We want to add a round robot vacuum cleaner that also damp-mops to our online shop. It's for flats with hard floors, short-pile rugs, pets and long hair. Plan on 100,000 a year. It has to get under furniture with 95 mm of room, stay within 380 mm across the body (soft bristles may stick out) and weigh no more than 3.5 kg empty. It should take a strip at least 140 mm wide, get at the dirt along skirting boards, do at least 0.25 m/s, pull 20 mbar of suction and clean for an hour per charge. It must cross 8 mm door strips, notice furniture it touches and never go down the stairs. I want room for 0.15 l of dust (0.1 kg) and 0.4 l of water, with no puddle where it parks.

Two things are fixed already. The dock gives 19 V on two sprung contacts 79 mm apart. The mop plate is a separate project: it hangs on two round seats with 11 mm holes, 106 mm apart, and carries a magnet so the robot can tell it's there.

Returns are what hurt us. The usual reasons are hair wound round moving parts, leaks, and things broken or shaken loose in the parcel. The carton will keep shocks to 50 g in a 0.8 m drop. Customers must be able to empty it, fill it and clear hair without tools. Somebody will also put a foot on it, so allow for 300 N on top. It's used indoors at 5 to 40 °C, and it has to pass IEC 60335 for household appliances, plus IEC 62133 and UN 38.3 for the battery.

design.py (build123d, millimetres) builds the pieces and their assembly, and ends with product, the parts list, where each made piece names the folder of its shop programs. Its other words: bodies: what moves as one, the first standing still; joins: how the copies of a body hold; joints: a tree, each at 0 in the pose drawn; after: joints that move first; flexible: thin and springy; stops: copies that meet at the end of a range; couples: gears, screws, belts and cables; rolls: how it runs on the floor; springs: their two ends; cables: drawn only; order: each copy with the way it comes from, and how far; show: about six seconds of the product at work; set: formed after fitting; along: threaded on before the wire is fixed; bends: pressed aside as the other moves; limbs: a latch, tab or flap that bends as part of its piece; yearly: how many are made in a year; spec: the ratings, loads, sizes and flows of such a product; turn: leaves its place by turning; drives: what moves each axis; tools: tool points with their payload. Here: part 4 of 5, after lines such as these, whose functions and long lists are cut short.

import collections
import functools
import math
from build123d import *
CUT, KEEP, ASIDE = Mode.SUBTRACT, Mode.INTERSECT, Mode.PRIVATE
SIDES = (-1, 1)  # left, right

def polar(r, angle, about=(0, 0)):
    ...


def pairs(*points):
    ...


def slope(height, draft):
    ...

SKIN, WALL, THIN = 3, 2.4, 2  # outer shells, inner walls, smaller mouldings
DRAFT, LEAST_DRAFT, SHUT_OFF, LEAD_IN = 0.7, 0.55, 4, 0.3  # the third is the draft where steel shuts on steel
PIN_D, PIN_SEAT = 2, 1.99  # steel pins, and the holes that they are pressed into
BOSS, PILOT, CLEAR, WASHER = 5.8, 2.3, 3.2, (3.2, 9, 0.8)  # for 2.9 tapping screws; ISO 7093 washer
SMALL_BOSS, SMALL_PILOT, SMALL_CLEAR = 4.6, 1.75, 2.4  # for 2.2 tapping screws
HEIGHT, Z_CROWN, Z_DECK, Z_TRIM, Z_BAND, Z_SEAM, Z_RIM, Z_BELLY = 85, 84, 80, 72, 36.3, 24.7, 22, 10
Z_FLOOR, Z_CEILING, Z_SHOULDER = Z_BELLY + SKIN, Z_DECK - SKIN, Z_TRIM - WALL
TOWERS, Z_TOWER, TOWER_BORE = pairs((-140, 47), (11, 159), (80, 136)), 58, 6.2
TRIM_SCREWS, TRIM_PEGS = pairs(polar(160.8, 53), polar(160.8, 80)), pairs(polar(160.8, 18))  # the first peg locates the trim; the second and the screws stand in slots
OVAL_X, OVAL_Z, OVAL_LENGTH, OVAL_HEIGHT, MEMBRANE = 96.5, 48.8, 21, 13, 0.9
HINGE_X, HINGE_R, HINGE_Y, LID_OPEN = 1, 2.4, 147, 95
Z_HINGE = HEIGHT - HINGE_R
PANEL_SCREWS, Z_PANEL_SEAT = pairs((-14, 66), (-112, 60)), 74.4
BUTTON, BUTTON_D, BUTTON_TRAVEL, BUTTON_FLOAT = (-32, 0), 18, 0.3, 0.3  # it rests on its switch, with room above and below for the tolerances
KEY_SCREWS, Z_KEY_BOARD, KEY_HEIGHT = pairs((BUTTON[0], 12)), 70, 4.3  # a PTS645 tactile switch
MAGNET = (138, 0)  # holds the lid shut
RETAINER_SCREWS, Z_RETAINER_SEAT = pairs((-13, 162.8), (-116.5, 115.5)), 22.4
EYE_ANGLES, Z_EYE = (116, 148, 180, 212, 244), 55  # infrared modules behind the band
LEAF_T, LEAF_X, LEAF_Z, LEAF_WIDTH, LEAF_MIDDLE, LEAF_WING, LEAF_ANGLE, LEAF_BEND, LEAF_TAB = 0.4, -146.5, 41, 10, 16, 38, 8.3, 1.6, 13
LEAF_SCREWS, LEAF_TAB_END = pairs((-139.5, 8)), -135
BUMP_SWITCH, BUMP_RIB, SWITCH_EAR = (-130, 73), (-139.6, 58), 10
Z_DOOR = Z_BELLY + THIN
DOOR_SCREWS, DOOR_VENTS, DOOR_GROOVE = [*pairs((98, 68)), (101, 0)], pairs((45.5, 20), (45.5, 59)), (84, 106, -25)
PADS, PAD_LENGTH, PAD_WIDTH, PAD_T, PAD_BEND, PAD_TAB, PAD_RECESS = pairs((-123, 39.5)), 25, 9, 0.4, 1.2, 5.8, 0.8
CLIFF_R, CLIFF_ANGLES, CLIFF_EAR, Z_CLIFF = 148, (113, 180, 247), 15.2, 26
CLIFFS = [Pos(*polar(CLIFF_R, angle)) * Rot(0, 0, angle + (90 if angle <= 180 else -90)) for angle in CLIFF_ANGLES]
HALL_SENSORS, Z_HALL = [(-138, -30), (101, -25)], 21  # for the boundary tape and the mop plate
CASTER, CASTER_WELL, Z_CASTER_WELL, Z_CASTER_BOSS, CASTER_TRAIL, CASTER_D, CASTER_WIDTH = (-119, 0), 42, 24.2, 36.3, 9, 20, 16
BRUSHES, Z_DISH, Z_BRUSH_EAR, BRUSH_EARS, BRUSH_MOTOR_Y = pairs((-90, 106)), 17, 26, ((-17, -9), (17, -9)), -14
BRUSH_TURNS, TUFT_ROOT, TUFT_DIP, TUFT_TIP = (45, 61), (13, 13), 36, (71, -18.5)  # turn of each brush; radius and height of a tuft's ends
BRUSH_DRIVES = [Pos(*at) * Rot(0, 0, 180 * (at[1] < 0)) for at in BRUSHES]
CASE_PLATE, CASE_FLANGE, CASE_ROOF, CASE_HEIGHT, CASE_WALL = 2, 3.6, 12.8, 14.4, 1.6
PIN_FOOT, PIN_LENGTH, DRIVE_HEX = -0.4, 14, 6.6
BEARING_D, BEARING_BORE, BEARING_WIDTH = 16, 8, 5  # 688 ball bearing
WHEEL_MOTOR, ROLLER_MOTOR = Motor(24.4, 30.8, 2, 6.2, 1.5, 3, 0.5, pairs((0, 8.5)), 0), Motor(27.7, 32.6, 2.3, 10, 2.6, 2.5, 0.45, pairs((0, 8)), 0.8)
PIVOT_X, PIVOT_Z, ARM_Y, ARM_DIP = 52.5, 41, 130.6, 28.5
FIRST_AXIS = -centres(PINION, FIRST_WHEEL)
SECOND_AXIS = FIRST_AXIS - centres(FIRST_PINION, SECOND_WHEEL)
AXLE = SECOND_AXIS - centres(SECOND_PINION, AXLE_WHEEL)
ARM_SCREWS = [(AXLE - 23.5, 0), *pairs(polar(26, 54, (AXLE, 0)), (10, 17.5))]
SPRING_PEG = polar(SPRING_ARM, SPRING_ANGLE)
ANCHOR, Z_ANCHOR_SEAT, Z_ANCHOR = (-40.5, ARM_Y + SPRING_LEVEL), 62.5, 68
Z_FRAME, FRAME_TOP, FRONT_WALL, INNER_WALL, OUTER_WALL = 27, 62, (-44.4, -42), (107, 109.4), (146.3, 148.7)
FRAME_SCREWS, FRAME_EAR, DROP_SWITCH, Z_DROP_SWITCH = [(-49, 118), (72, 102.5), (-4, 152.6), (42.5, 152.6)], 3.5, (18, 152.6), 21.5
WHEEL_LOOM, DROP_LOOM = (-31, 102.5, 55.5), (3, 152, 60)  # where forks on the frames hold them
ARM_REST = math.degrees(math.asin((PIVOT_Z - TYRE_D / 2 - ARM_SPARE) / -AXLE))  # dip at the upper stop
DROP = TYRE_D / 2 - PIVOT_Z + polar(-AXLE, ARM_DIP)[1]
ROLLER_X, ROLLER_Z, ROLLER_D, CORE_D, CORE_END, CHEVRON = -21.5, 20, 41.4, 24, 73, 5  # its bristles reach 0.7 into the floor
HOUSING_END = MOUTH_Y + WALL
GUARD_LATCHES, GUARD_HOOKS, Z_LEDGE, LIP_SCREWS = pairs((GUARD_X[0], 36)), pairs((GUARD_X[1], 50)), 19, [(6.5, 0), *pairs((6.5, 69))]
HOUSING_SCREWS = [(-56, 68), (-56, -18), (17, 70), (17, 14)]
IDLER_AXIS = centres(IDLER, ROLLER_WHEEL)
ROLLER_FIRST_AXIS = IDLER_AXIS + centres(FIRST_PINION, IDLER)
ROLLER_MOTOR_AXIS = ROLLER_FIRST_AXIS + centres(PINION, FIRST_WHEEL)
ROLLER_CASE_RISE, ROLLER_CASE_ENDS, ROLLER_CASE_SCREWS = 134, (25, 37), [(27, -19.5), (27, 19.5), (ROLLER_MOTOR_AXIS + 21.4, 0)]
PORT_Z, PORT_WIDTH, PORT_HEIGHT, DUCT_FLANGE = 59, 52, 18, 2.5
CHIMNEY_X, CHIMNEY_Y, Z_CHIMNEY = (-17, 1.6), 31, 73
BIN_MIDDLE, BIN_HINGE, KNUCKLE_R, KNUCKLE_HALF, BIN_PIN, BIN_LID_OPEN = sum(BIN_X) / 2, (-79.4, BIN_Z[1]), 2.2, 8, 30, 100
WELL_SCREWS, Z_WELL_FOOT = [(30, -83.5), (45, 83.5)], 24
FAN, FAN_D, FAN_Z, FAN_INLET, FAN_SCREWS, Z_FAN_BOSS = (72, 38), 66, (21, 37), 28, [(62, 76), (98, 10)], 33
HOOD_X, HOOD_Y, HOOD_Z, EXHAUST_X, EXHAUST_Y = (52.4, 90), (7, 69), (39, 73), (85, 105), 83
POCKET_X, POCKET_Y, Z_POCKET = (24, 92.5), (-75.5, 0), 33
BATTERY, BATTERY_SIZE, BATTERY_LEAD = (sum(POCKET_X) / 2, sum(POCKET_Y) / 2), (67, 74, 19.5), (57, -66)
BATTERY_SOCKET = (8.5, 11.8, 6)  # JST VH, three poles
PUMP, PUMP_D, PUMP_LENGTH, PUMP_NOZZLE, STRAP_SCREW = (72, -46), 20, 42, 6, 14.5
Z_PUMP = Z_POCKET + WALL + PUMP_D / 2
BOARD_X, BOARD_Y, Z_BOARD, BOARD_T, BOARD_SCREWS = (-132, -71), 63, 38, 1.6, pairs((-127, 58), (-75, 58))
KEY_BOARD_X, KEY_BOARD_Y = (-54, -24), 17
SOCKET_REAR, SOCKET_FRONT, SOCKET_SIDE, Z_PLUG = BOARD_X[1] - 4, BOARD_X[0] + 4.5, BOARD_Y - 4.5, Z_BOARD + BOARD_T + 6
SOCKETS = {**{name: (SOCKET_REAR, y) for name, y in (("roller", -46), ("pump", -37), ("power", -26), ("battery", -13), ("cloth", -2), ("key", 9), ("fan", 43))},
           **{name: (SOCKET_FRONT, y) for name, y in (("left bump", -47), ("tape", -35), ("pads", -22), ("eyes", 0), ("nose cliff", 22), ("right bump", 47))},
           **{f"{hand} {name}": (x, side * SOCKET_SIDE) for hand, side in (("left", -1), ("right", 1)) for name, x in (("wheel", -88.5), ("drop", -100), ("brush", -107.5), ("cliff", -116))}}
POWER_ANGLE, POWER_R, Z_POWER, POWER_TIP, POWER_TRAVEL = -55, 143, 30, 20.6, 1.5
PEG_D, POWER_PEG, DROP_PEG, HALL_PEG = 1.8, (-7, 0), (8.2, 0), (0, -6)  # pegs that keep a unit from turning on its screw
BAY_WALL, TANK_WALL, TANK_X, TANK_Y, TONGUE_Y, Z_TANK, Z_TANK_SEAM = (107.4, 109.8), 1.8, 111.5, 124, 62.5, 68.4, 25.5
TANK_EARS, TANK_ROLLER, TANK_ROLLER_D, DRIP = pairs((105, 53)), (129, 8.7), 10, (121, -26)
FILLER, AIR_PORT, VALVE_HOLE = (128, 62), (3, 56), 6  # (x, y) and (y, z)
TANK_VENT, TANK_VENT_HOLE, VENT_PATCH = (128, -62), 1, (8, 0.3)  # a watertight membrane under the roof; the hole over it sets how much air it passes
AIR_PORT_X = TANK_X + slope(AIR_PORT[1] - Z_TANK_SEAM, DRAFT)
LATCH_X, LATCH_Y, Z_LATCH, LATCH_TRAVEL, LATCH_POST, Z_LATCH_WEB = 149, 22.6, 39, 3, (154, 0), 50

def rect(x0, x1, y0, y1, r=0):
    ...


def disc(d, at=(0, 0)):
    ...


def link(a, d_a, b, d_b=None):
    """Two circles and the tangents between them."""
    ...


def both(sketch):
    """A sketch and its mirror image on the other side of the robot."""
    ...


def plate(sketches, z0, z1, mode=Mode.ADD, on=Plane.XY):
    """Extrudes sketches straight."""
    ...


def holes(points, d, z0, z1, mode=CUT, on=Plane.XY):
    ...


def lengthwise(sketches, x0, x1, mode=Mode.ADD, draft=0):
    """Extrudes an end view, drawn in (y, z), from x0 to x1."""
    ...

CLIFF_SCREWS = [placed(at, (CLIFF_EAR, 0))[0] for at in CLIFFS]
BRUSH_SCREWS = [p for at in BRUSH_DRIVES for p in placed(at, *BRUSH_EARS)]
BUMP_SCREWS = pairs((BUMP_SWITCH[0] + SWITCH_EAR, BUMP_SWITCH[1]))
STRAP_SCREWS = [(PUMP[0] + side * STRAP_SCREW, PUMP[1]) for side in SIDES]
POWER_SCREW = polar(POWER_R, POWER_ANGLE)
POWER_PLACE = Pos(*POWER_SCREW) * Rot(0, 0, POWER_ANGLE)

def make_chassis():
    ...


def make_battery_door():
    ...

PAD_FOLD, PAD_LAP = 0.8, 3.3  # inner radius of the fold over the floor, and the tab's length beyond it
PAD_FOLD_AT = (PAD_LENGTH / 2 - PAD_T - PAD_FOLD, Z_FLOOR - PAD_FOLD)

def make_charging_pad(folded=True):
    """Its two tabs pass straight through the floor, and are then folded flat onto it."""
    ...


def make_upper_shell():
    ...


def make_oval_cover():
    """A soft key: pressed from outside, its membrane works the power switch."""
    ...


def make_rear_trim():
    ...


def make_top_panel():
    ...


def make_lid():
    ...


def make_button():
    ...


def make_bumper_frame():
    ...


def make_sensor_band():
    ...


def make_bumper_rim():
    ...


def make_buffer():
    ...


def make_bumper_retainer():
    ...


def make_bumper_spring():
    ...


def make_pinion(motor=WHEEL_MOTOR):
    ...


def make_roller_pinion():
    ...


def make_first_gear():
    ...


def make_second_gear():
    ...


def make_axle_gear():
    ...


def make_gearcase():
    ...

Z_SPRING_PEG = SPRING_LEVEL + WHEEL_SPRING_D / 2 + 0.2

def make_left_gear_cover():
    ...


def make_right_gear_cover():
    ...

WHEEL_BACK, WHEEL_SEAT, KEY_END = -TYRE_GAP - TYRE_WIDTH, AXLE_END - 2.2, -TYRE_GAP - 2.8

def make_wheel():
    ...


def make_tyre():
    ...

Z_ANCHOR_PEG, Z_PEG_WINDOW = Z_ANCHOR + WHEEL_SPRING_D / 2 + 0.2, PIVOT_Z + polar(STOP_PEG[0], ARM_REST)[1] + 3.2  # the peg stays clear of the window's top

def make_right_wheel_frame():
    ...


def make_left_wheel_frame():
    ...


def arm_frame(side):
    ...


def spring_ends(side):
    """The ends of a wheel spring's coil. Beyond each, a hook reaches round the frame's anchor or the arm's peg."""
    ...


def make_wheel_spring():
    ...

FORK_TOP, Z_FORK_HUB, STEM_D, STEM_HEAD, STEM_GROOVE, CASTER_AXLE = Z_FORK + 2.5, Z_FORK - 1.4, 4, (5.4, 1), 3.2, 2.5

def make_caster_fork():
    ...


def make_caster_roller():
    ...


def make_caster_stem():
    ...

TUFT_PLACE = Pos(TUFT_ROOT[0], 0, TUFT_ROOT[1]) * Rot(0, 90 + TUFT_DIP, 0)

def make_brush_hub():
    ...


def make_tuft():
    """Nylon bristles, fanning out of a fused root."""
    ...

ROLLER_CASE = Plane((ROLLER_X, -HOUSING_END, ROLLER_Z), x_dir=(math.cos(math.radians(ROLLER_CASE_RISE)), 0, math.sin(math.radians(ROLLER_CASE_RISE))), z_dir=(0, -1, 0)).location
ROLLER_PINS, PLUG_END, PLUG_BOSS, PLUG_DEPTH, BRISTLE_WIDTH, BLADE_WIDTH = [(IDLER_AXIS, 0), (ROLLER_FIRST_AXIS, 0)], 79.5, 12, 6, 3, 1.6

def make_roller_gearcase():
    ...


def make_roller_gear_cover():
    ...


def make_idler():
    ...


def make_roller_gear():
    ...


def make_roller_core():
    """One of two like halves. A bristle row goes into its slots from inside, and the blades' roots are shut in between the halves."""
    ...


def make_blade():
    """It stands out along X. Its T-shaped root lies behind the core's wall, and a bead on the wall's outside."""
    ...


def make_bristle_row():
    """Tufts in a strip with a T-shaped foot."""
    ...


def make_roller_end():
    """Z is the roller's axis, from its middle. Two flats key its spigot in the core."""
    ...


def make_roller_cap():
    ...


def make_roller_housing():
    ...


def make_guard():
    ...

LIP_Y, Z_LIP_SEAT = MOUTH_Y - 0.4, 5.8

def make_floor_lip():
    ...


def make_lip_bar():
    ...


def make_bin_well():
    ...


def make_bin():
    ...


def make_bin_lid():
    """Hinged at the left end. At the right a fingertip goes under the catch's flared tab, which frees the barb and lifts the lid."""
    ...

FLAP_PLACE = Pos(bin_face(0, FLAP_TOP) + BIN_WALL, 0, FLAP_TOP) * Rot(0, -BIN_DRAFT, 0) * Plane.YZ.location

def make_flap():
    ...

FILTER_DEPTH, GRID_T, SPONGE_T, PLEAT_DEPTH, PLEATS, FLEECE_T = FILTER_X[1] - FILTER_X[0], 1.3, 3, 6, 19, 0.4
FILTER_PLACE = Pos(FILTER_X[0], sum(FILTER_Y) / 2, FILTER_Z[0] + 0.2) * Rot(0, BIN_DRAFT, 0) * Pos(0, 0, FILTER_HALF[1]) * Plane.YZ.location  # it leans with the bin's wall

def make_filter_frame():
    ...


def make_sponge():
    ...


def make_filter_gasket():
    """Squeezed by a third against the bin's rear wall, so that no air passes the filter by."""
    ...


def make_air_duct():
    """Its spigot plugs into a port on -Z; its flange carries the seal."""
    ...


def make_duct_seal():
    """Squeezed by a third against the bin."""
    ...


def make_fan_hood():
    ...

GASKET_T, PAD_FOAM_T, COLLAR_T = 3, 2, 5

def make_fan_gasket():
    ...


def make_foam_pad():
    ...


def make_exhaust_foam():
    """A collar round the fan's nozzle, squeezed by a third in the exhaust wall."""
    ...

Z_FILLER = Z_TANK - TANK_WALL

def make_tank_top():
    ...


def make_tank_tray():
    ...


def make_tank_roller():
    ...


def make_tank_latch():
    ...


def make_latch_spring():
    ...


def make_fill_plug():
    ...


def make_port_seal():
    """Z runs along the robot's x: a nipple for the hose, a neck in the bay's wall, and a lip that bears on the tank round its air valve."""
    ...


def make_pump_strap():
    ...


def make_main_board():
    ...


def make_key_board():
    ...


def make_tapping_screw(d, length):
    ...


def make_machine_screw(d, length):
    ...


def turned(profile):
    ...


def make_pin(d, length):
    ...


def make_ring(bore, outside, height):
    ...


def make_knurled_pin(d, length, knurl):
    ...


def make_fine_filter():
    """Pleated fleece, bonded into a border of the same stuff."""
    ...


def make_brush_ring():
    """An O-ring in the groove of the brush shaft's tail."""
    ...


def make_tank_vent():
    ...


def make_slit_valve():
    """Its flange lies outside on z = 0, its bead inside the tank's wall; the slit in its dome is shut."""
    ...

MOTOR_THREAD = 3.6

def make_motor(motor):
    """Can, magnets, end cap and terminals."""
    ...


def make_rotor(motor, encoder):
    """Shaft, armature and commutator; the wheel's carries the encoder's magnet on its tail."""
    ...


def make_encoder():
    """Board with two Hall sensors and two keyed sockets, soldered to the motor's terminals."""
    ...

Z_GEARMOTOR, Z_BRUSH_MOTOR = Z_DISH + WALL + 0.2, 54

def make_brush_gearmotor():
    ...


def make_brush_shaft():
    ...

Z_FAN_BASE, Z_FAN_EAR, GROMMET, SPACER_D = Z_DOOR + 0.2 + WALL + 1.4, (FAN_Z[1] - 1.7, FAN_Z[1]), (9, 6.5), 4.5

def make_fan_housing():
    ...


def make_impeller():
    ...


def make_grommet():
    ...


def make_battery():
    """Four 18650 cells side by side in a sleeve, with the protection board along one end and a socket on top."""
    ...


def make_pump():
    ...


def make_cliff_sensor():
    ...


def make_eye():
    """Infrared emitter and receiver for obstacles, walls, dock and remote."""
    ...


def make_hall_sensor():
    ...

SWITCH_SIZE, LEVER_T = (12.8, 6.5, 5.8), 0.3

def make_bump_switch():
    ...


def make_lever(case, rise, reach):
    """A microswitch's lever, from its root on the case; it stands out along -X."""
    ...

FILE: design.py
DROP_SWITCH_SIZE, DROP_SWITCH_REACH, DROP_TERMINALS = (8.6, 4.8, 3), 15, pairs((5.2, 1.8))


def make_drop_switch():
    """When the wheel hangs, the arm's stop peg presses its lever down to 0.7 above the case."""
    length, depth, width = DROP_SWITCH_SIZE
    with BuildPart() as part:
        plate(rect(DROP_SWITCH_REACH - length / 2, DROP_SWITCH_REACH + length / 2, -width / 2, width / 2), 0, depth)
        plate(link((0, 0), 5.6, (12, 0)), 0, 1.6)
        plate([rect(x - 0.4, x + 0.4, y - 0.3, y + 0.3) for x, y in DROP_TERMINALS], 1.6, 4.6)
        holes([DROP_PEG], PEG_D + 0.2, 0, 1.6)
        holes([(0, 0)], SMALL_CLEAR, 0, 1.6)
    return part.part


POWER_FLANGE = (13.6, 14.6)  # of the plunger, inside the case


def make_power_switch():
    with BuildPart() as part:
        plate(link(POWER_PEG, 6, (5, 0)), Z_POWER, Z_POWER + 1.6)
        plate(rect(4.5, 6.1, -6, 6), Z_POWER, OVAL_Z + 6)
        plate(rect(6.1, 16, -6, 6), OVAL_Z - 6, OVAL_Z + 6)
        plate(both(rect(2, 4.5, 3.7, 4.3)), OVAL_Z - 1, OVAL_Z + 1)
        lengthwise(disc(8.1, (0, OVAL_Z)), POWER_FLANGE[0] - POWER_TRAVEL, POWER_FLANGE[1], CUT)
        lengthwise(disc(6.1, (0, OVAL_Z)), POWER_FLANGE[1], 16, CUT)
        holes([(0, 0)], SMALL_CLEAR, Z_POWER, Z_POWER + 1.6)
        holes([POWER_PEG], PEG_D + 0.2, Z_POWER, Z_POWER + 1.6)
    return part.part


def make_power_plunger():
    a, b = POWER_FLANGE
    return turned([(0, a), (4, a), (4, b), (3, b), (3, POWER_TIP - 0.3), (2.7, POWER_TIP), (0, POWER_TIP)])


def make_key_switch():
    with BuildPart() as part:
        plate(rect(-3, 3, -3, 3), 0, KEY_HEIGHT - 0.8)
        holes([(0, 0)], 3.5, 0.8, KEY_HEIGHT)
    return part.part


def make_key_plunger():
    return turned([(0, 0.8 + BUTTON_TRAVEL), (1.7, 0.8 + BUTTON_TRAVEL), (1.7, KEY_HEIGHT), (0, KEY_HEIGHT)])


# ---------------------------------------------------------------- assembly
LIFT = Pos(0, 0, DROP)
FLIP = Rot(180, 0, 0)
ARMS = [LIFT * arm_frame(side) for side in SIDES]
CASE, ROLLER = LIFT * ROLLER_CASE, LIFT * Pos(ROLLER_X, 0, ROLLER_Z)
MOTOR_ON_CASE, ROLLER_TURN = CASE * Pos(ROLLER_MOTOR_AXIS, 0), 90 - ROLLER_CASE_RISE
POWER_AXIS = LIFT * POWER_PLACE * Pos(0, 0, OVAL_Z) * Rot(0, 90, 0)
HUBS = [LIFT * Pos(*at) * Rot(0, 0, turn) for at, turn in zip(BRUSHES, BRUSH_TURNS)]
DUCTS = [Plane((CHIMNEY_X[1] - slope(PORT_Z - ROLLER_Z, DRAFT), 0, PORT_Z), (0, 1, 0), (1, 0, 0)).location * Rot(-DRAFT, 0, 0),
         Plane((HOOD_X[0] + slope(PORT_Z - HOOD_Z[0], DRAFT), FAN[1], PORT_Z), (0, -1, 0), (-1, 0, 0)).location * Rot(-DRAFT, 0, 0)]
BUMP_SWITCHES = [LIFT * Pos(*at, Z_BOARD) for at in pairs(BUMP_SWITCH)]
DROP_SWITCHES = [LIFT * Pos(*at, Z_DROP_SWITCH) for at in pairs(DROP_SWITCH)]
Z_KEY = Z_KEY_BOARD + BOARD_T


def down(points, z, frame=LIFT):
    """Places of screws that are driven down from the height z."""
    return [frame * Pos(*p, z) for p in points]


def up(points, z, frame=LIFT):
    return [frame * Pos(*p, z) * FLIP for p in points]


def along_y(x, y, z):
    """A part's Z along +Y."""
    return LIFT * Pos(x, y, z) * Rot(-90, 0, 0)


if __name__ == "__main__":
    small, small_long = make_tapping_screw(2.2, 6.5), make_tapping_screw(2.2, 9.5)
    large, large_long, m3 = make_tapping_screw(2.9, 9.5), make_tapping_screw(2.9, 13), make_machine_screw(3, 5)
    gear_pin, washer, magnet = make_pin(PIN_D, PIN_LENGTH), make_ring(*WASHER), make_pin(6, 2)
    inner_ring, outer_ring = make_ring(BEARING_BORE, 10.6, BEARING_WIDTH), make_ring(10.7, BEARING_D, BEARING_WIDTH)
    gearcase, wheel, tyre, wheel_spring = make_gearcase(), make_wheel(), make_tyre(), make_wheel_spring()
    pinion, first_gear, second_gear, axle_gear = make_pinion(), make_first_gear(), make_second_gear(), make_axle_gear()
    wheel_motor, wheel_rotor, encoder = make_motor(WHEEL_MOTOR), make_rotor(WHEEL_MOTOR, True), make_encoder()
    gearmotor, brush_shaft, hub, tuft = make_brush_gearmotor(), make_brush_shaft(), make_brush_hub(), make_tuft()
    blade, bristle_row, roller_end, duct, foam_pad = make_blade(), make_bristle_row(), make_roller_end(), make_air_duct(), make_foam_pad()
    charging_pad, cliff_sensor, hall_sensor, eye, grommet = make_charging_pad(), make_cliff_sensor(), make_hall_sensor(), make_eye(), make_grommet()
    bump_switch, bump_lever, drop_switch, drop_lever = make_bump_switch(), make_lever(SWITCH_SIZE, 7.2, 19), make_drop_switch(), make_lever(DROP_SWITCH_SIZE, 2.2, 7)
    bearings = [*(arm * Pos(AXLE, 0, -BEARING_WIDTH) for arm in ARMS), CASE * Pos(0, 0, 1)]
    core, halves = make_roller_core(), [ROLLER * Rot(0, ROLLER_TURN + angle, 0) for angle in (0, 180)]
    assembly = Compound(children=[
        LIFT * make_chassis(),  # Chassis-1
        LIFT * make_battery_door(),  # Battery door-1
        *[at * small for at in up(DOOR_SCREWS, Z_DOOR)],  # Door screw
        LIFT * Pos(*BATTERY, Z_DOOR) * make_battery(),  # Battery-1
        *[LIFT * at * foam_pad for at in (Pos(*BATTERY, Z_POCKET - 1.7), Pos(*FAN, Z_FAN_BASE - 1.7))],  # Foam pad
        *[LIFT * Pos(*at) * charging_pad for at in PADS],  # Charging pad
        *[LIFT * at * cliff_sensor for at in CLIFFS],  # Cliff sensor
        *[at * small for at in down(CLIFF_SCREWS, Z_CLIFF + 1.6)],  # Cliff screw
        *[at * hall_sensor for at in down(HALL_SENSORS, Z_HALL)],  # Hall sensor
        LIFT * POWER_PLACE * make_power_switch(),  # Power switch-1
        POWER_AXIS * make_power_plunger(),  # Power plunger-1
        *[at * small for at in down(HALL_SENSORS, Z_HALL + 1.6) + down([POWER_SCREW], Z_POWER + 1.6)],  # Bracket screw
        LIFT * Pos(0, 0, Z_BOARD) * make_main_board(),  # Main board-1
        *[at * small for at in down(BOARD_SCREWS, Z_BOARD + BOARD_T)],  # Board screw

        LIFT * make_upper_shell(),  # Upper shell-1
        *[at * large_long for at in up(TOWERS, Z_TOWER - WALL)],  # Shell screw
        LIFT * make_rear_trim(),  # Rear trim-1
        *[at * small for at in up(TRIM_SCREWS, Z_SHOULDER + 0.4)],  # Trim screw
        LIFT * make_oval_cover(),  # Oval cover-1
        LIFT * make_top_panel(),  # Top panel-1
        *[at * small_long for at in up(PANEL_SCREWS, Z_PANEL_SEAT - WALL)],  # Panel screw
        LIFT * make_lid(),  # Lid-1
        *[along_y(HINGE_X, side * (HINGE_Y + 7), Z_HINGE) * Rot(90 + 90 * side, 0, 0) * make_knurled_pin(PIN_D, 16, 6) for side in SIDES],  # Hinge pin
        *[LIFT * Pos(*MAGNET, z) * magnet for z in (Z_DECK - 2, Z_DECK + 0.1)],  # Magnet
        LIFT * Pos(*BUTTON) * make_button(),  # Button-1
        LIFT * Pos(0, 0, Z_KEY_BOARD) * make_key_board(),  # Key board-1
        LIFT * Pos(*BUTTON, Z_KEY) * make_key_switch(),  # Key switch-1
        LIFT * Pos(*BUTTON, Z_KEY) * make_key_plunger(),  # Key plunger-1
        *[at * small for at in up(KEY_SCREWS, Z_KEY_BOARD)],  # Key screw

        LIFT * make_bumper_frame(),  # Bumper frame-1
        LIFT * make_sensor_band(),  # Sensor band-1
        LIFT * make_bumper_rim(),  # Bumper rim-1
        LIFT * make_buffer(),  # Buffer-1
        LIFT * make_bumper_retainer(),  # Bumper retainer-1
        *[at * small_long for at in up(RETAINER_SCREWS, Z_RETAINER_SEAT)],  # Retainer screw
        *[LIFT * Rot(0, 0, angle) * eye for angle in EYE_ANGLES],  # Infrared eye
        LIFT * make_bumper_spring(),  # Bumper spring-1
        *[at * small for at in down(LEAF_SCREWS, Z_BOARD + LEAF_T)],  # Leaf screw
        *[at * bump_switch for at in BUMP_SWITCHES],  # Bump switch
        *[at * Pos(-SWITCH_SIZE[1] / 2, 0, SWITCH_SIZE[2] / 2) * Rot(90 + 90 * side, 0, 0) * bump_lever for at, side in zip(BUMP_SWITCHES, SIDES)],  # Bump lever
        *[at * small for at in down(BUMP_SCREWS, Z_BOARD + 1.6)],  # Bump screw

        LIFT * make_left_wheel_frame(),  # Left wheel frame-1
        LIFT * make_right_wheel_frame(),  # Right wheel frame-1
        *[at * large for side in SIDES for at in down([(x, side * y) for x, y in FRAME_SCREWS], Z_FRAME + FRAME_EAR)],  # Frame screw
        *[at * drop_switch for at in DROP_SWITCHES],  # Drop switch
        *[at * Plane((DROP_SWITCH_REACH, 0, DROP_SWITCH_SIZE[1]), (0, 0, -1), (0, 1, 0)).location * drop_lever for at in DROP_SWITCHES],  # Drop lever
        *[at * Pos(0, 0, 1.6) * small for at in DROP_SWITCHES],  # Drop screw
        *[LIFT * Plane(a, z_dir=b - a).location * wheel_spring for a, b in map(spring_ends, SIDES)],  # Wheel spring
        *[at * washer for at in down(pairs(ANCHOR), Z_ANCHOR_PEG)],  # Anchor washer
        *[at * make_tapping_screw(2.9, 6.5) for at in down(pairs(ANCHOR), Z_ANCHOR_PEG + WASHER[2])],  # Anchor screw
        *[arm * gearcase for arm in ARMS],  # Gearcase
        ARMS[0] * make_left_gear_cover(),  # Left gear cover-1
        ARMS[1] * make_right_gear_cover(),  # Right gear cover-1
        *[at * small for arm in ARMS for at in down(ARM_SCREWS, CASE_FLANGE, arm)],  # Gearcase screw
        *[arm * Pos(SPRING_PEG[0], -side * SPRING_PEG[1], Z_SPRING_PEG) * washer for arm, side in zip(ARMS, SIDES)],  # Peg washer
        *[arm * Pos(SPRING_PEG[0], -side * SPRING_PEG[1], Z_SPRING_PEG + WASHER[2]) * make_tapping_screw(2.9, 6.5) for arm, side in zip(ARMS, SIDES)],  # Peg screw
        *[arm * wheel_motor for arm in ARMS],  # Wheel motor
        *[arm * wheel_rotor for arm in ARMS],  # Wheel rotor
        *[arm * encoder for arm in ARMS],  # Encoder
        *[at * m3 for arm in ARMS for at in down(WHEEL_MOTOR.screws, CASE_PLATE, arm)],  # Motor screw
        *[arm * pinion for arm in ARMS],  # Pinion
        *[at * first_gear for at in (*(arm * Pos(FIRST_AXIS, 0) for arm in ARMS), CASE * Pos(ROLLER_FIRST_AXIS, 0))],  # First gear
        *[arm * Pos(SECOND_AXIS, 0) * second_gear for arm in ARMS],  # Second gear
        *[arm * Pos(AXLE, 0) * axle_gear for arm in ARMS],  # Axle gear
        *[at * gear_pin for at in [*(p for arm in ARMS for p in down([(FIRST_AXIS, 0), (SECOND_AXIS, 0)], PIN_FOOT, arm)), *down(ROLLER_PINS, 0, CASE)]],  # Gear pin
        *[at * inner_ring for at in bearings],  # Bearing inner ring
        *[at * outer_ring for at in bearings],  # Bearing outer ring
        *[arm * Pos(AXLE, 0) * wheel for arm in ARMS],  # Wheel
        *[arm * Pos(AXLE, 0) * tyre for arm in ARMS],  # Tyre
        *[arm * Pos(AXLE, 0, WHEEL_SEAT) * FLIP * large for arm in ARMS],  # Wheel screw

        LIFT * Pos(*CASTER) * make_caster_fork(),  # Caster fork-1
        LIFT * Pos(*CASTER) * make_caster_stem(),  # Caster stem-1
        along_y(CASTER[0] + CASTER_TRAIL, 0, CASTER_D / 2) * make_caster_roller(),  # Caster roller-1
        along_y(CASTER[0] + CASTER_TRAIL, -10.5, CASTER_D / 2) * make_knurled_pin(CASTER_AXLE, 21, 2),  # Caster axle-1

        *[LIFT * at * gearmotor for at in BRUSH_DRIVES],  # Brush gearmotor
        *[at * large for at in down(BRUSH_SCREWS, Z_BRUSH_EAR + 4)],  # Gearmotor screw

        *[at * brush_shaft for at in HUBS],  # Brush shaft
        *[at * hub for at in HUBS],  # Brush hub
        *[at * Rot(0, 0, 120 * k) * TUFT_PLACE * tuft for at in HUBS for k in range(3)],  # Tuft
        *[at * make_brush_ring() for at in HUBS],  # Brush ring

        LIFT * make_roller_housing(),  # Roller housing-1
        *[at * large for at in down(HOUSING_SCREWS, ROLLER_Z + 2 * THIN)],  # Housing screw
        CASE * make_roller_gearcase(),  # Roller gearcase-1
        CASE * make_roller_gear_cover(),  # Roller gear cover-1
        *[at * small_long for at in down(ROLLER_CASE_SCREWS[:2], CASE_FLANGE, CASE)],  # Roller case screw
        CASE * Pos(*ROLLER_CASE_SCREWS[2], CASE_FLANGE) * small,  # Roller cover screw-1
        MOTOR_ON_CASE * Pos(0, 0, -ROLLER_MOTOR.seat) * make_motor(ROLLER_MOTOR),  # Roller motor-1
        MOTOR_ON_CASE * Pos(0, 0, -ROLLER_MOTOR.seat) * make_rotor(ROLLER_MOTOR, False),  # Roller rotor-1
        *[at * make_machine_screw(2.5, 6) for at in down(ROLLER_MOTOR.screws, CASE_PLATE, MOTOR_ON_CASE)],  # Roller motor screw
        MOTOR_ON_CASE * make_roller_pinion(),  # Roller pinion-1
        CASE * Pos(IDLER_AXIS, 0) * make_idler(),  # Idler-1
        CASE * make_roller_gear(),  # Roller gear-1
        *[half * core for half in halves],  # Roller core
        *[half * bristle_row for half in halves],  # Bristle row
        *[half * blade for half in halves],  # Blade
        *[CASE * Pos(0, 0, -HOUSING_END) * turn * roller_end for turn in (Rot(0, 0, 0), FLIP)],  # Roller end
        along_y(ROLLER_X, 0, ROLLER_Z) * make_roller_cap(),  # Roller cap-1
        LIFT * make_guard(),  # Guard-1
        LIFT * make_floor_lip(),  # Floor lip-1
        LIFT * make_lip_bar(),  # Lip bar-1
        *[at * small for at in up(LIP_SCREWS, Z_LIP_SEAT)],  # Lip screw

        *[LIFT * at * duct for at in DUCTS],  # Air duct
        *[LIFT * at * Pos(0, 0, DUCT_FLANGE) * make_duct_seal() for at in DUCTS],  # Duct seal
        LIFT * make_bin_well(),  # Bin well-1
        *[at * large for at in down(WELL_SCREWS, Z_WELL_FOOT + THIN)],  # Well screw
        LIFT * make_bin(),  # Bin-1
        LIFT * make_bin_lid(),  # Bin lid-1
        LIFT * Pos(BIN_MIDDLE - BIN_PIN / 2, *BIN_HINGE) * Rot(0, 90, 0) * make_knurled_pin(PIN_D, BIN_PIN, 5),  # Bin pin-1
        LIFT * FLAP_PLACE * make_flap(),  # Flap-1
        LIFT * FILTER_PLACE * make_filter_frame(),  # Filter frame-1
        LIFT * FILTER_PLACE * Pos(0, 0, GRID_T) * make_sponge(),  # Sponge-1
        LIFT * FILTER_PLACE * Pos(0, 0, FILTER_DEPTH - PLEAT_DEPTH) * make_fine_filter(),  # Fine filter-1
        LIFT * FILTER_PLACE * Pos(0, 0, FILTER_DEPTH) * make_filter_gasket(),  # Filter gasket-1
        LIFT * make_fan_hood(),  # Fan hood-1
        LIFT * Pos(0, 0, HOOD_Z[0] - GASKET_T) * make_fan_gasket(),  # Fan gasket-1
        LIFT * make_fan_housing(),  # Fan housing-1
        LIFT * Pos(*FAN) * make_impeller(),  # Impeller-1
        *[LIFT * Pos(*at) * grommet for at in FAN_SCREWS],  # Grommet
        *[at * make_ring(3.1, SPACER_D, HOOD_Z[0] - Z_FAN_BOSS) for at in down(FAN_SCREWS, Z_FAN_BOSS)],  # Spacer
        *[at * make_tapping_screw(2.9, 16) for at in down(FAN_SCREWS, HOOD_Z[0] + THIN)],  # Fan screw
        along_y(sum(EXHAUST_X) / 2, EXHAUST_Y - COLLAR_T, sum(FAN_Z) / 2) * make_exhaust_foam(),  # Exhaust foam-1

        along_y(*PUMP, Z_PUMP) * make_pump(),  # Pump-1
        LIFT * Pos(*PUMP, Z_PUMP) * make_pump_strap(),  # Pump strap-1
        *[at * large for at in down(STRAP_SCREWS, Z_PUMP + THIN)],  # Strap screw
        LIFT * Pos(0, *AIR_PORT) * Plane.YZ.location * make_port_seal(),  # Port seal-1
        LIFT * make_tank_top(),  # Tank top-1
        LIFT * Pos(*TANK_VENT, Z_FILLER) * make_tank_vent(),  # Tank vent-1
        LIFT * make_tank_tray(),  # Tank tray-1
        LIFT * Pos(*FILLER) * make_fill_plug(),  # Fill plug-1
        *[LIFT * at * make_slit_valve() for at in (Pos(*DRIP, Z_BELLY), Pos(AIR_PORT_X, *AIR_PORT) * Rot(0, 90 + DRAFT, 0))],  # Slit valve
        LIFT * make_tank_latch(),  # Tank latch-1
        LIFT * Pos(*LATCH_POST, Z_LATCH - LATCH_TRAVEL) * make_latch_spring(),  # Latch spring-1
        LIFT * Pos(*LATCH_POST, Z_LATCH_WEB + THIN) * washer,  # Latch washer-1
        LIFT * Pos(*LATCH_POST, Z_LATCH_WEB + THIN + WASHER[2]) * large,  # Latch screw-1
        along_y(TANK_ROLLER[0], 0, TANK_ROLLER[1]) * make_tank_roller(),  # Tank roller-1
        along_y(TANK_ROLLER[0], -PIN_LENGTH / 2, TANK_ROLLER[1]) * make_knurled_pin(PIN_D, PIN_LENGTH, 2.6),  # Tank axle-1
    ])


# ---------------------------------------------------------------- product
def world(x, y, z):
    return [round(x, 2), round(y, 2), round(z + DROP, 2)]


def origin(location):
    return [round(v, 2) for v in location.position]


def copies(name, first, last=None):
    return [f"{name}-{n}" for n in (range(first, last + 1) if last else range(1, first + 1))]


def made(material, *names):
    """Pieces of one material, each given as (name, finish) or (name, finish, more words)."""
    return {name: {"folder": name.lower().replace(" ", "_"), "material": material, "finish": finish, **(more[0] if more else {})} for name, finish, *more in names}


def standard(size, *names, finish="blackened steel"):
    return {name: {"bought": size, "finish": finish} for name in names}


def unit(name, material, finish, grams, **more):
    return {"bought": name, "material": material, "finish": finish, "grams": grams, **more}


def put(names, way=None, travel=20, **more):
    names = [names] if isinstance(names, str) else names
    return {"put": names, **({"from": way, "travel": travel} if way else {}), **more}


def hinge(name, on, at, axis, **more):
    return {"name": name, "type": "hinge", "on": on, "moves": name, "at": at, "axis": axis, **more}


def slide(name, on, at, axis, travel, **more):
    return {"name": name, "type": "slide", "on": on, "moves": name, "at": at, "axis": axis, "range": [0, travel], **more}


def mesh(follows, drive, pinion, wheel, between):
    return {"follows": follows, "drive": drive, "ratio": -wheel[1] / pinion[1], "between": between}


ABOVE, BELOW, AHEAD, BEHIND, LEFT, RIGHT = [0, 0, 1], [0, 0, -1], [-1, 0, 0], [1, 0, 0], [0, -1, 0], [0, 1, 0]
HANDS = (("left", 1, -1), ("right", 2, 1))  # name, number of the copy, side
ARM_SWING, CATCH_BEND = round(ARM_DIP - ARM_REST, 1), 6
GLOSS, MATT, INNER, WHITE, BLUE = "#0c0c0e plastic", "#1b1b1d plastic", "#242426 plastic", "#ecebe4 plastic", "#8fb4e6 clear"
motor_threads = lambda motor: [{"male": False, "d": motor.thread, "pitch": motor.pitch, "from": [x, y, 0], "to": [x, y, -MOTOR_THREAD]} for x, y in motor.screws]
POWER_NAME, ROLLER_UNDER = "latching push switch 30 V 8 A on bracket", [round(v, 3) for v in (polar(-1, ROLLER_CASE_RISE)[0], 0, polar(-1, ROLLER_CASE_RISE)[1])]
WHEEL_MOTOR_NAME, ROLLER_MOTOR_NAME = "brushed DC motor 370, 14.4 V 4 W 5700 rpm, with encoder magnet", "brushed DC motor 365, 14.4 V 10 W 11000 rpm"
GEARMOTOR_NAME, FAN_NAME = "brushed DC gear motor 14.4 V 1.5 W 150 rpm, with grooved hex shaft", "brushless DC motor 14.4 V 30 W 15000 rpm with inverter and suction fan"
BUMP_NAME, DROP_NAME, KEY_NAME = "long-lever microswitch 30 V 0.1 A on bracket", "miniature lever microswitch 30 V 0.1 A on bracket", "tactile switch 6 x 6, 12 V 50 mA"


def arm_steps(hand, n, side):
    out, inward = [0, side, 0], [0, -side, 0]
    return [{"group": f"{hand} wheel", "steps": [put(f"Wheel-{n}"), put(f"Tyre-{n}", inward, 25)]},
            {"group": f"{hand} motor", "steps": [put([f"Wheel motor-{n}", f"Wheel rotor-{n}", f"Encoder-{n}"])]},
            {"group": f"{hand} arm", "steps": [
                put(f"Gearcase-{n}"), put([f"Bearing inner ring-{n}", f"Bearing outer ring-{n}"], out, 10), put(f"@{hand} motor", inward, 40), put(copies("Motor screw", 2 * n - 1, 2 * n), out), put(f"Pinion-{n}", out),
                put(copies("Gear pin", 2 * n - 1, 2 * n), out), put(f"First gear-{n}", out), put(f"Axle gear-{n}", out, 30), put(f"Second gear-{n}", out), put(f"{hand.title()} gear cover-1", out),
                put(copies("Gearcase screw", 5 * n - 4, 5 * n), out), put(f"Peg washer-{n}", out), put(f"Peg screw-{n}", out), put(f"@{hand} wheel", inward, 30), put(f"Wheel screw-{n}", inward)]},
            put([f"Drop switch-{n}", f"Drop lever-{n}"], ABOVE, 55), put(f"Drop screw-{n}", ABOVE, 55),
            put(f"@{hand} arm", ABOVE, 100), put(f"{hand.title()} wheel frame-1", ABOVE, 60), put(copies("Frame screw", 4 * n - 3, 4 * n), ABOVE, 50), put(f"Wheel spring-{n}", ABOVE), put(f"Anchor washer-{n}", ABOVE), put(f"Anchor screw-{n}", ABOVE)]


def brush_steps(hand, n, side):
    return [{"group": f"{hand} brush", "steps": [put(f"Brush hub-{n}"), put(copies("Tuft", 3 * n - 2, 3 * n), BELOW)]}, put(f"Brush ring-{n}", BELOW), put(f"@{hand} brush", BELOW)]


def loom(d, colours, *way):
    """Wires in a bundle that rounds the corners (x, y, z) of its way, touching each leg between them at its middle. A corner on a moving body names it last."""
    corners = [Vector(*corner[:3]) for corner in way]
    legs = list(zip(corners, corners[1:]))
    spots = [corners[0], *((a + b) / 2 for a, b in legs[1:-1]), corners[-1]]
    wires, across = [{"d": d, "finish": f"{colour} rubber", "through": []} for colour in colours], Vector(0.3, 1, 0.2)
    spread = d / 2 / math.sin(math.pi / len(wires)) if wires[1:] else 0
    for corner, spot, (a, b) in zip(way, spots, legs):
        along = (b - a).normalized()
        across = (across - along * across.dot(along)).normalized()
        for k, wire in enumerate(wires):
            u, v = polar(spread, 360 * k / len(wires))
            wire["through"].append([(*corner, "frame")[3], world(*(spot + across * u + along.cross(across) * v)), [round(c, 3) for c in along]])
    return wires


def cores(count):
    return ("red", "black", "yellow", "white", "blue", "green", "orange", "grey")[:count]


def plug(name, top):
    return (*SOCKETS[name], Z_PLUG), (*SOCKETS[name], top)


def down_to(point, rise):
    return (*point[:2], point[2] + rise), point


def through(fork, reach, rise):
    """The ends of a leg whose middle lies in a fork."""
    x, y, z = fork
    return [(x + way * reach, y, z + way * rise) for way in SIDES]


def twin(d, way, *ends):
    """A red and a black wire side by side, which part to reach two terminals."""
    return [loom(d, [colour], *([v + side * d / 2 for v in corner] for corner in way), *end)[0] for side, colour, end in zip(SIDES, cores(2), ends)]


def on(location, *point):
    return tuple((location * Pos(*point)).position)


def beside_well(rise, out):
    """The looms' way to the rear: over the roller, along the front of the bin's well and round its left end."""
    return [(x, y - out, z + rise) for x, y, z in ((-46, -30, 54), (-22, -38, 51), (-4, -47, 52), (-4, -72, 58), (0, -92, 66), (30, -92, 67.5))]


def side_cables(hand, n, side):
    def way(*corners):
        return [(x, side * y, *rest) for x, y, *rest in corners]

    encoder = [(*on(arm_frame(1), 0, -r, -WHEEL_MOTOR.length - 4.4), f"{hand} arm") for r in (24, 10.8)]
    (x, y), (u, v) = BUMP_SWITCH, BRUSHES[1]
    return [*loom(0.9, cores(6), *plug(f"{hand} wheel", 62), *way((-88, 82, 65), (-82, 102.5, 64), *through(WHEEL_LOOM, 21, -2.5), (16, 100, 55), *encoder)),
            *loom(0.8, cores(3), *plug(f"{hand} cliff", 56), *way((-114, 82, 55), (-104, 106, 47), (-80, 126, 43), *down_to(on(CLIFFS[0], -3.5, 0, Z_CLIFF + 5), 11))),
            *twin(1.1, [*plug(f"{hand} drop", 66), *way((-103, 88, 69), (-90, 114, 66), (-58, 137, 66), (-30, 148, 66), *through(DROP_LOOM, 10, -1))],
                  *(way(*down_to((DROP_SWITCH[0] + a, DROP_SWITCH[1] + b, Z_DROP_SWITCH + 4.6), 30)) for a, b in DROP_TERMINALS)),
            *twin(1.2, [*plug(f"{hand} brush", 56), *way((-102, 72, 59))],
                  *(way((u + k, v + BRUSH_MOTOR_Y - 10, Z_BRUSH_MOTOR + 2.4), (u + k, v + BRUSH_MOTOR_Y - 1, Z_BRUSH_MOTOR + 2.4)) for k in (-8, 8))),
            *twin(1.1, [*plug(f"{hand} bump", 54), *way((-126, 59, 54))], *(way(*down_to((x + 5.4, y + k, Z_BOARD + 3.2), 10)) for k in (-5, 5))),
            *(wire for angle, count in zip(EYE_ANGLES, (4, 5)) for wire in loom(0.6, cores(count), *((*polar(r, side * (angle + step)), Z_EYE + 4.5, "bumper") for r, step in ((159.7, 2.9), (161, 8), (161, 16), (161, 24), (159.7, 29.1)))))]  # both rails, the emitters' line, and a signal for each eye beyond


PAD_TABS = [(x, y - math.copysign(PAD_FOLD_AT[0] - PAD_LAP / 2, y), Z_FLOOR + PAD_T) for x, y in PADS]
HALL_SOCKETS = [(x, y + 5.5, Z_HALL + 5) for x, y in HALL_SENSORS]
CABLES = [
    *loom(1.8, cores(3), *plug("battery", 63), *beside_well(0, 0), (58, -92, 66), *down_to((*BATTERY_LEAD, Z_DOOR + BATTERY_SIZE[2] + BATTERY_SOCKET[2]), 22)),  # with slack to draw the pack out and unplug it
    *twin(1.8, [*plug("power", 60), *beside_well(3.5, 3.5), (84, -96, 68)], *([on(POWER_PLACE, r, side * 4, OVAL_Z) for r in (-10, 2)] for side in SIDES)),
    *twin(1.2, [*plug("pump", 55), *beside_well(0, 7), (62, -96, 66)], *([(PUMP[0] + side * 6, PUMP[1] - PUMP_LENGTH / 2 - back, Z_PUMP) for back in (16, 3)] for side in SIDES)),
    *loom(0.8, cores(3), *plug("cloth", 62), *beside_well(4.5, -1), (64, -88, 71), (96, -62, 58), *down_to(HALL_SOCKETS[1], 14)),
    *twin(1.2, [*plug("roller", 58), (-78, -31, 60)], *([on(ROLLER_CASE, ROLLER_MOTOR_AXIS + side * 9, 0, -ROLLER_MOTOR.seat - ROLLER_MOTOR.length - back) for back in (18, 3.4)] for side in (1, -1))),
    *loom(1.1, cores(4), *plug("fan", 60), (-44, 45, 52), (-6, 45, 48), (2, 44, 30), (22, 40, 27), (34, FAN[1], 18), (FAN[0] - 16, FAN[1], 18)),
    # service loops: the key's loom is plugged in with the shell held 150 above the chassis, and the eyes' at the nose eye with the bumper held 100 ahead
    *loom(0.8, cores(4), *plug("key", 60), (-92, 14, 64), (-116, 4, 66), (-120, -36, 66), (-98, -50, 67), (-92, -22, 68), (-84, 0, 68), (-70, 0, Z_KEY + 2), (KEY_BOARD_X[0], 0, Z_KEY + 2)),
    *loom(0.6, cores(8), *plug("eyes", 58), (-120, 16, 60), (-92, 24, 60), (-84, 46, 66), (-112, 47, 67), (-134, 34, 65), (-147, 19, 55.4), (-146, 0, Z_EYE + 0.5, "bumper"), (-159, 0, Z_EYE + 0.5, "bumper")),
    *loom(0.8, cores(3), *plug("nose cliff", 53), (-142, 23, 53), (-143, 24, 38), (-148, 17, 30.5), on(CLIFFS[1], -8, 0, Z_CLIFF + 3.4)),
    *loom(0.8, cores(3), *plug("tape", 54), *down_to(HALL_SOCKETS[0], 27)),
    *twin(1.2, [*plug("pads", 51), (-138.5, -18, 51), (-137, -18.5, 34)], down_to(PAD_TABS[0], 13), [(-130, -6, 31), (-130, 16, 31), *down_to(PAD_TABS[1], 14)]),
    *(lead for hand in HANDS for lead in side_cables(*hand)),
    {"d": 4, "finish": "white rubber", "through": [["frame", world(PUMP[0], PUMP[1] + PUMP_LENGTH / 2 + PUMP_NOZZLE, Z_PUMP), RIGHT], ["frame", world(BAY_WALL[0] - 6.5, *AIR_PORT), BEHIND]]},
]

product = {
    "name": "Robot vacuum cleaner with mop tank",
    "yearly": 100000,
    "pieces": {
        **made("PC-ABS V0", ("Chassis", MATT), ("Battery door", MATT), ("Upper shell", MATT)),
        **made("PC-ABS", ("Bumper frame", MATT), ("Bumper rim", GLOSS), ("Gearcase", MATT), ("Left gear cover", MATT), ("Right gear cover", MATT), ("Roller gearcase", INNER), ("Roller gear cover", INNER)),
        **made("ABS", ("Rear trim", GLOSS), ("Top panel", "#151517 plastic"), ("Lid", "#151517 plastic"),
               ("Bumper retainer", MATT), ("Left wheel frame", INNER), ("Right wheel frame", INNER), ("Brush hub", GLOSS),
               ("Roller housing", INNER), ("Guard", MATT), ("Lip bar", MATT),
               ("Bin well", INNER), ("Bin", "clear"), ("Bin lid", "clear"), ("Filter frame", "#55575a plastic"), ("Fan hood", INNER), ("Pump strap", INNER),
               ("Tank latch", "#55575a plastic")),
        **made("PC", ("Sensor band", "#2a2a2e plastic"), ("Button", "#17171a plastic"), ("Tank top", BLUE), ("Tank tray", BLUE)),  # band and button are smoked, and let infrared and the lamps through
        **made("acetal (POM)", ("Wheel", GLOSS), ("First gear", WHITE), ("Axle gear", WHITE), ("Roller gear", WHITE), ("Roller cap", "#55575a plastic"), ("Caster fork", MATT), ("Caster roller", GLOSS), ("Tank roller", WHITE)),
        **made("PA6", ("Pinion", "#d9d2b8 plastic"), ("Roller pinion", "#d9d2b8 plastic"), ("Second gear", "#d9d2b8 plastic"), ("Idler", "#d9d2b8 plastic"), ("Roller core", "#a9aaa8 plastic"), ("Roller end", "#a9aaa8 plastic")),
        **made("TPE", ("Tyre", "#dcdcdf rubber")),
        **made("rubber EPDM", ("Buffer", "#29292b rubber"), ("Blade", "black rubber"), ("Floor lip", "black rubber"), ("Air duct", "black rubber"), ("Flap", "black rubber")),
        **made("silicone", ("Oval cover", "#1f1f21 rubber"), ("Fill plug", "#9db9dc rubber"), ("Port seal", "#c9c9c9 rubber")),
        **made("foam", ("Sponge", "#3d3f44 foam"), ("Fan gasket", "black foam"), ("Filter gasket", "black foam"), ("Duct seal", "black foam"), ("Exhaust foam", "#3d3f44 foam"), ("Foam pad", "black foam")),
        **made("phosphor bronze", ("Charging pad", "nickel", {"set": True})),
        **made("stainless spring steel 301", ("Bumper spring", "stainless steel", {"flexible": True})),
        **made("spring steel", ("Wheel spring", "zinc steel")),
        **made("stainless steel 304", ("Latch spring", "stainless steel")),
        **made("cold-heading steel C10C", ("Caster stem", "nickel")),
        **made("FR4", ("Main board", "green"), ("Key board", "green")),
        **standard("TAPPING 2.2x6.5", "Cliff screw", "Bracket screw", "Board screw", "Trim screw", "Key screw", "Leaf screw", "Bump screw", "Drop screw", "Gearcase screw", "Roller cover screw", "Lip screw"),
        **standard("TAPPING 2.2x6.5", "Door screw", finish="zinc steel"),
        **standard("TAPPING 2.2x9.5", "Panel screw", "Retainer screw", "Roller case screw"),
        **standard("TAPPING 2.9x6.5", "Anchor screw", "Peg screw", finish="zinc steel"),
        **standard("TAPPING 2.9x9.5", "Frame screw", "Wheel screw", "Gearmotor screw", "Housing screw", "Well screw", "Strap screw", "Latch screw", finish="zinc steel"),
        **standard("TAPPING 2.9x13", "Shell screw"), **standard("TAPPING 2.9x16", "Fan screw", finish="zinc steel"),
        **standard("ISO7045 M3x5", "Motor screw", finish="zinc steel"), **standard("ISO7045 M2.5x6", "Roller motor screw"),  # all with a nylon locking patch
        **dict.fromkeys(("Anchor washer", "Peg washer", "Latch washer"), unit("large washer ISO 7093, 3.2 x 9 x 0.8", "steel", "zinc steel", 0.35)),
        **standard("ISO2338 2x14", "Gear pin", finish="stainless steel"),
        **{name: unit(f"knurled pin {size}, stainless", "stainless steel 304", "stainless steel", grams) for name, size, grams in (("Tank axle", "2 x 14", 0.35), ("Hinge pin", "2 x 16", 0.4), ("Bin pin", "2 x 30", 0.75), ("Caster axle", "2.5 x 21", 0.8))},
        **standard("BEARING 688", "Bearing inner ring", "Bearing outer ring", finish="steel"), **standard("MAGNET 6x2", "Magnet", finish="nickel"),
        "Wheel motor": unit(WHEEL_MOTOR_NAME, "steel", "zinc steel", 36, threads=motor_threads(WHEEL_MOTOR)), "Wheel rotor": unit(WHEEL_MOTOR_NAME, "steel", "copper", 18), "Encoder": unit(WHEEL_MOTOR_NAME, "FR4", "green plastic", 3),
        "Roller motor": unit(ROLLER_MOTOR_NAME, "steel", "zinc steel", 48, threads=motor_threads(ROLLER_MOTOR)), "Roller rotor": unit(ROLLER_MOTOR_NAME, "steel", "copper", 22),
        "Brush gearmotor": unit(GEARMOTOR_NAME, "steel", "#c9cacb plastic", 58),
        "Brush shaft": unit(GEARMOTOR_NAME, "brass", "brass", 6), "Brush ring": unit("O-ring 2.5 x 1, nitrile", "rubber", "black rubber", 0.01),
        "Fan housing": unit(FAN_NAME, "PBT-GF30", "#303032 plastic", 85), "Impeller": unit(FAN_NAME, "PBT-GF30", "#b8b9bb plastic", 35),
        "Grommet": unit("vibration grommet 9 x 6, bore 4.5", "rubber", "black rubber", 0.3), "Spacer": unit("spacer sleeve 3.1 x 4.5 x 6", "brass", "brass", 0.4),
        "Slit valve": unit("silicone slit valve for a 6 mm hole, opens at 20 mbar", "silicone", "#c9c9c9 rubber", 0.15),
        "Tank vent": unit("self-adhesive watertight vent 8 mm, PTFE membrane on fleece, 250 ml/min per cm2 at 20 mbar", "felt", "white felt", 0.02),
        "Battery": unit("lithium-ion battery pack 4 x 18650, 14.4 V 3400 mAh 8 A, with protection and thermistor", "steel", "#2f6fc4 plastic", 210),
        "Pump": unit("diaphragm air pump 14.4 V 1 W with check valve", "steel", "#d5d5d2 plastic", 30),
        "Tuft": unit("nylon bristle tuft 65 mm", "PA6", "#737985 plastic", 0.7, flexible=True), "Bristle row": unit("nylon strip brush 144 mm, V-shaped, with T-foot", "PA6", "#6a2fb0 plastic", 3),
        "Cliff sensor": unit("infrared cliff sensor 3.3 V", "PC", "#140a10 plastic", 4), "Infrared eye": unit("infrared proximity sensor and receiver 3.3 V", "PC", "#140a10 plastic", 2),
        "Hall sensor": unit("Hall sensor module 3.3 V", "FR4", "green plastic", 2), "Fine filter": unit("pleated fleece fine-dust filter 61 x 31 x 6, washable", "felt", "white felt", 1.5),
        "Power switch": unit(POWER_NAME, "steel", "#303032 plastic", 5), "Power plunger": unit(POWER_NAME, "PA6", "black plastic", 0.2),
        "Bump switch": unit(BUMP_NAME, "PA6", "black plastic", 1.5), "Bump lever": unit(BUMP_NAME, "stainless spring steel 301", "stainless steel", 0.1, flexible=True),
        "Drop switch": unit(DROP_NAME, "PA6", "black plastic", 1.5), "Drop lever": unit(DROP_NAME, "stainless spring steel 301", "stainless steel", 0.05, flexible=True),
        "Key switch": unit(KEY_NAME, "PA6", "black plastic", 0.2), "Key plunger": unit(KEY_NAME, "PA6", "black plastic", 0.05),
    },
    "bodies": {
        "frame": ["Chassis-1"],
        **{name: parts for hand, n, side in HANDS for name, parts in {
            f"{hand} arm": [f"Gearcase-{n}", f"{hand.title()} gear cover-1", *copies("Gearcase screw", 5 * n - 4, 5 * n), f"Peg washer-{n}", f"Peg screw-{n}", f"Wheel motor-{n}", f"Encoder-{n}",
                            *copies("Motor screw", 2 * n - 1, 2 * n), *copies("Gear pin", 2 * n - 1, 2 * n), f"Bearing outer ring-{n}"],
            f"{hand} wheel": [f"Wheel-{n}", f"Tyre-{n}", f"Axle gear-{n}", f"Wheel screw-{n}", f"Bearing inner ring-{n}"],
            f"{hand} second gear": [f"Second gear-{n}"], f"{hand} first gear": [f"First gear-{n}"], f"{hand} rotor": [f"Wheel rotor-{n}", f"Pinion-{n}"],
            f"{hand} brush": [f"Brush hub-{n}", f"Brush shaft-{n}", f"Brush ring-{n}", *copies("Tuft", 3 * n - 2, 3 * n)]}.items()},
        "roller": [*copies("Roller core", 2), *copies("Roller end", 2), *copies("Bristle row", 2), *copies("Blade", 2), "Roller gear-1", "Bearing inner ring-3"],
        "idler": ["Idler-1"], "roller first gear": ["First gear-3"], "roller rotor": ["Roller rotor-1", "Roller pinion-1"],
        "fan": ["Impeller-1"],
        "caster": ["Caster fork-1", "Caster axle-1"], "caster roller": ["Caster roller-1"],
        "bumper": ["Bumper frame-1", "Sensor band-1", "Bumper rim-1", "Buffer-1", "Bumper retainer-1", *copies("Retainer screw", 4), *copies("Infrared eye", 5)],
        "lid": ["Lid-1", "Magnet-2"], "button": ["Button-1", "Key plunger-1"],  # the button only rests on the plunger
        "power": ["Power plunger-1"],
        "bin": ["Bin-1", "Bin pin-1", "Filter frame-1", "Sponge-1", "Fine filter-1", "Filter gasket-1"], "bin lid": ["Bin lid-1"], "flap": ["Flap-1"],
        "tank": ["Tank top-1", "Tank vent-1", "Tank tray-1", "Fill plug-1", *copies("Slit valve", 2), "Latch washer-1", "Latch screw-1", "Latch spring-1", "Tank axle-1"], "tank latch": ["Tank latch-1"], "tank roller": ["Tank roller-1"],
    },
    "joins": [
        *([pad_name, "Chassis-1", "stake"] for pad_name in copies("Charging pad", 2)), ["Guard-1", "Chassis-1", "snap"], ["Oval cover-1", "Upper shell-1", "press"],
        ["Foam pad-1", "Chassis-1", "glue"], ["Foam pad-2", "Chassis-1", "glue"], ["Exhaust foam-1", "Fan housing-1", "glue"], ["Fan gasket-1", "Fan hood-1", "glue"], ["Port seal-1", "Chassis-1", "press"],
        ["Magnet-1", "Upper shell-1", "glue"], ["Magnet-2", "Lid-1", "glue"], *([pin, "Top panel-1", "press"] for pin in copies("Hinge pin", 2)), ["Key switch-1", "Key board-1", "solder"],
        ["Bumper rim-1", "Bumper frame-1", "weld"], ["Sensor band-1", "Bumper frame-1", "glue"], ["Buffer-1", "Bumper frame-1", "glue"], *([eye_name, "Bumper frame-1", "glue"] for eye_name in copies("Infrared eye", 5)),
        *(join for hand, n, side in HANDS for join in ([f"Brush ring-{n}", f"Brush shaft-{n}", "press"], [f"Brush hub-{n}", f"Brush ring-{n}", "snap"], [f"Tyre-{n}", f"Wheel-{n}", "press"], [f"Pinion-{n}", f"Wheel rotor-{n}", "press"], [f"Bearing outer ring-{n}", f"Gearcase-{n}", "press"],
                                                       *([pin, f"Gearcase-{n}", "press"] for pin in copies("Gear pin", 2 * n - 1, 2 * n)),
                                                       *([tuft_name, f"Brush hub-{n}", "glue"] for tuft_name in copies("Tuft", 3 * n - 2, 3 * n)))),
        ["Roller pinion-1", "Roller rotor-1", "press"], ["Bearing outer ring-3", "Roller gearcase-1", "press"], ["Roller gear-1", "Bearing inner ring-3", "press"], *([pin, "Roller gearcase-1", "press"] for pin in copies("Gear pin", 5, 6)),
        [*copies("Roller core", 2), "weld"], *([end, half, "weld"] for end in copies("Roller end", 2) for half in copies("Roller core", 2)),
        ["Caster stem-1", "Chassis-1", "snap"], ["Caster axle-1", "Caster fork-1", "press"],
        ["Air duct-1", "Roller housing-1", "press"], ["Air duct-2", "Fan hood-1", "press"], *([f"Duct seal-{n}", f"Air duct-{n}", "glue"] for n in (1, 2)),
        ["Bin pin-1", "Bin-1", "press"], ["Filter gasket-1", "Filter frame-1", "glue"], ["Flap-1", "Bin-1", "glue"],
        ["Tank vent-1", "Tank top-1", "glue"], ["Tank top-1", "Tank tray-1", "weld"], ["Fill plug-1", "Tank top-1", "press"], ["Slit valve-1", "Tank tray-1", "press"], ["Slit valve-2", "Tank top-1", "press"], ["Tank axle-1", "Tank tray-1", "press"],
    ],
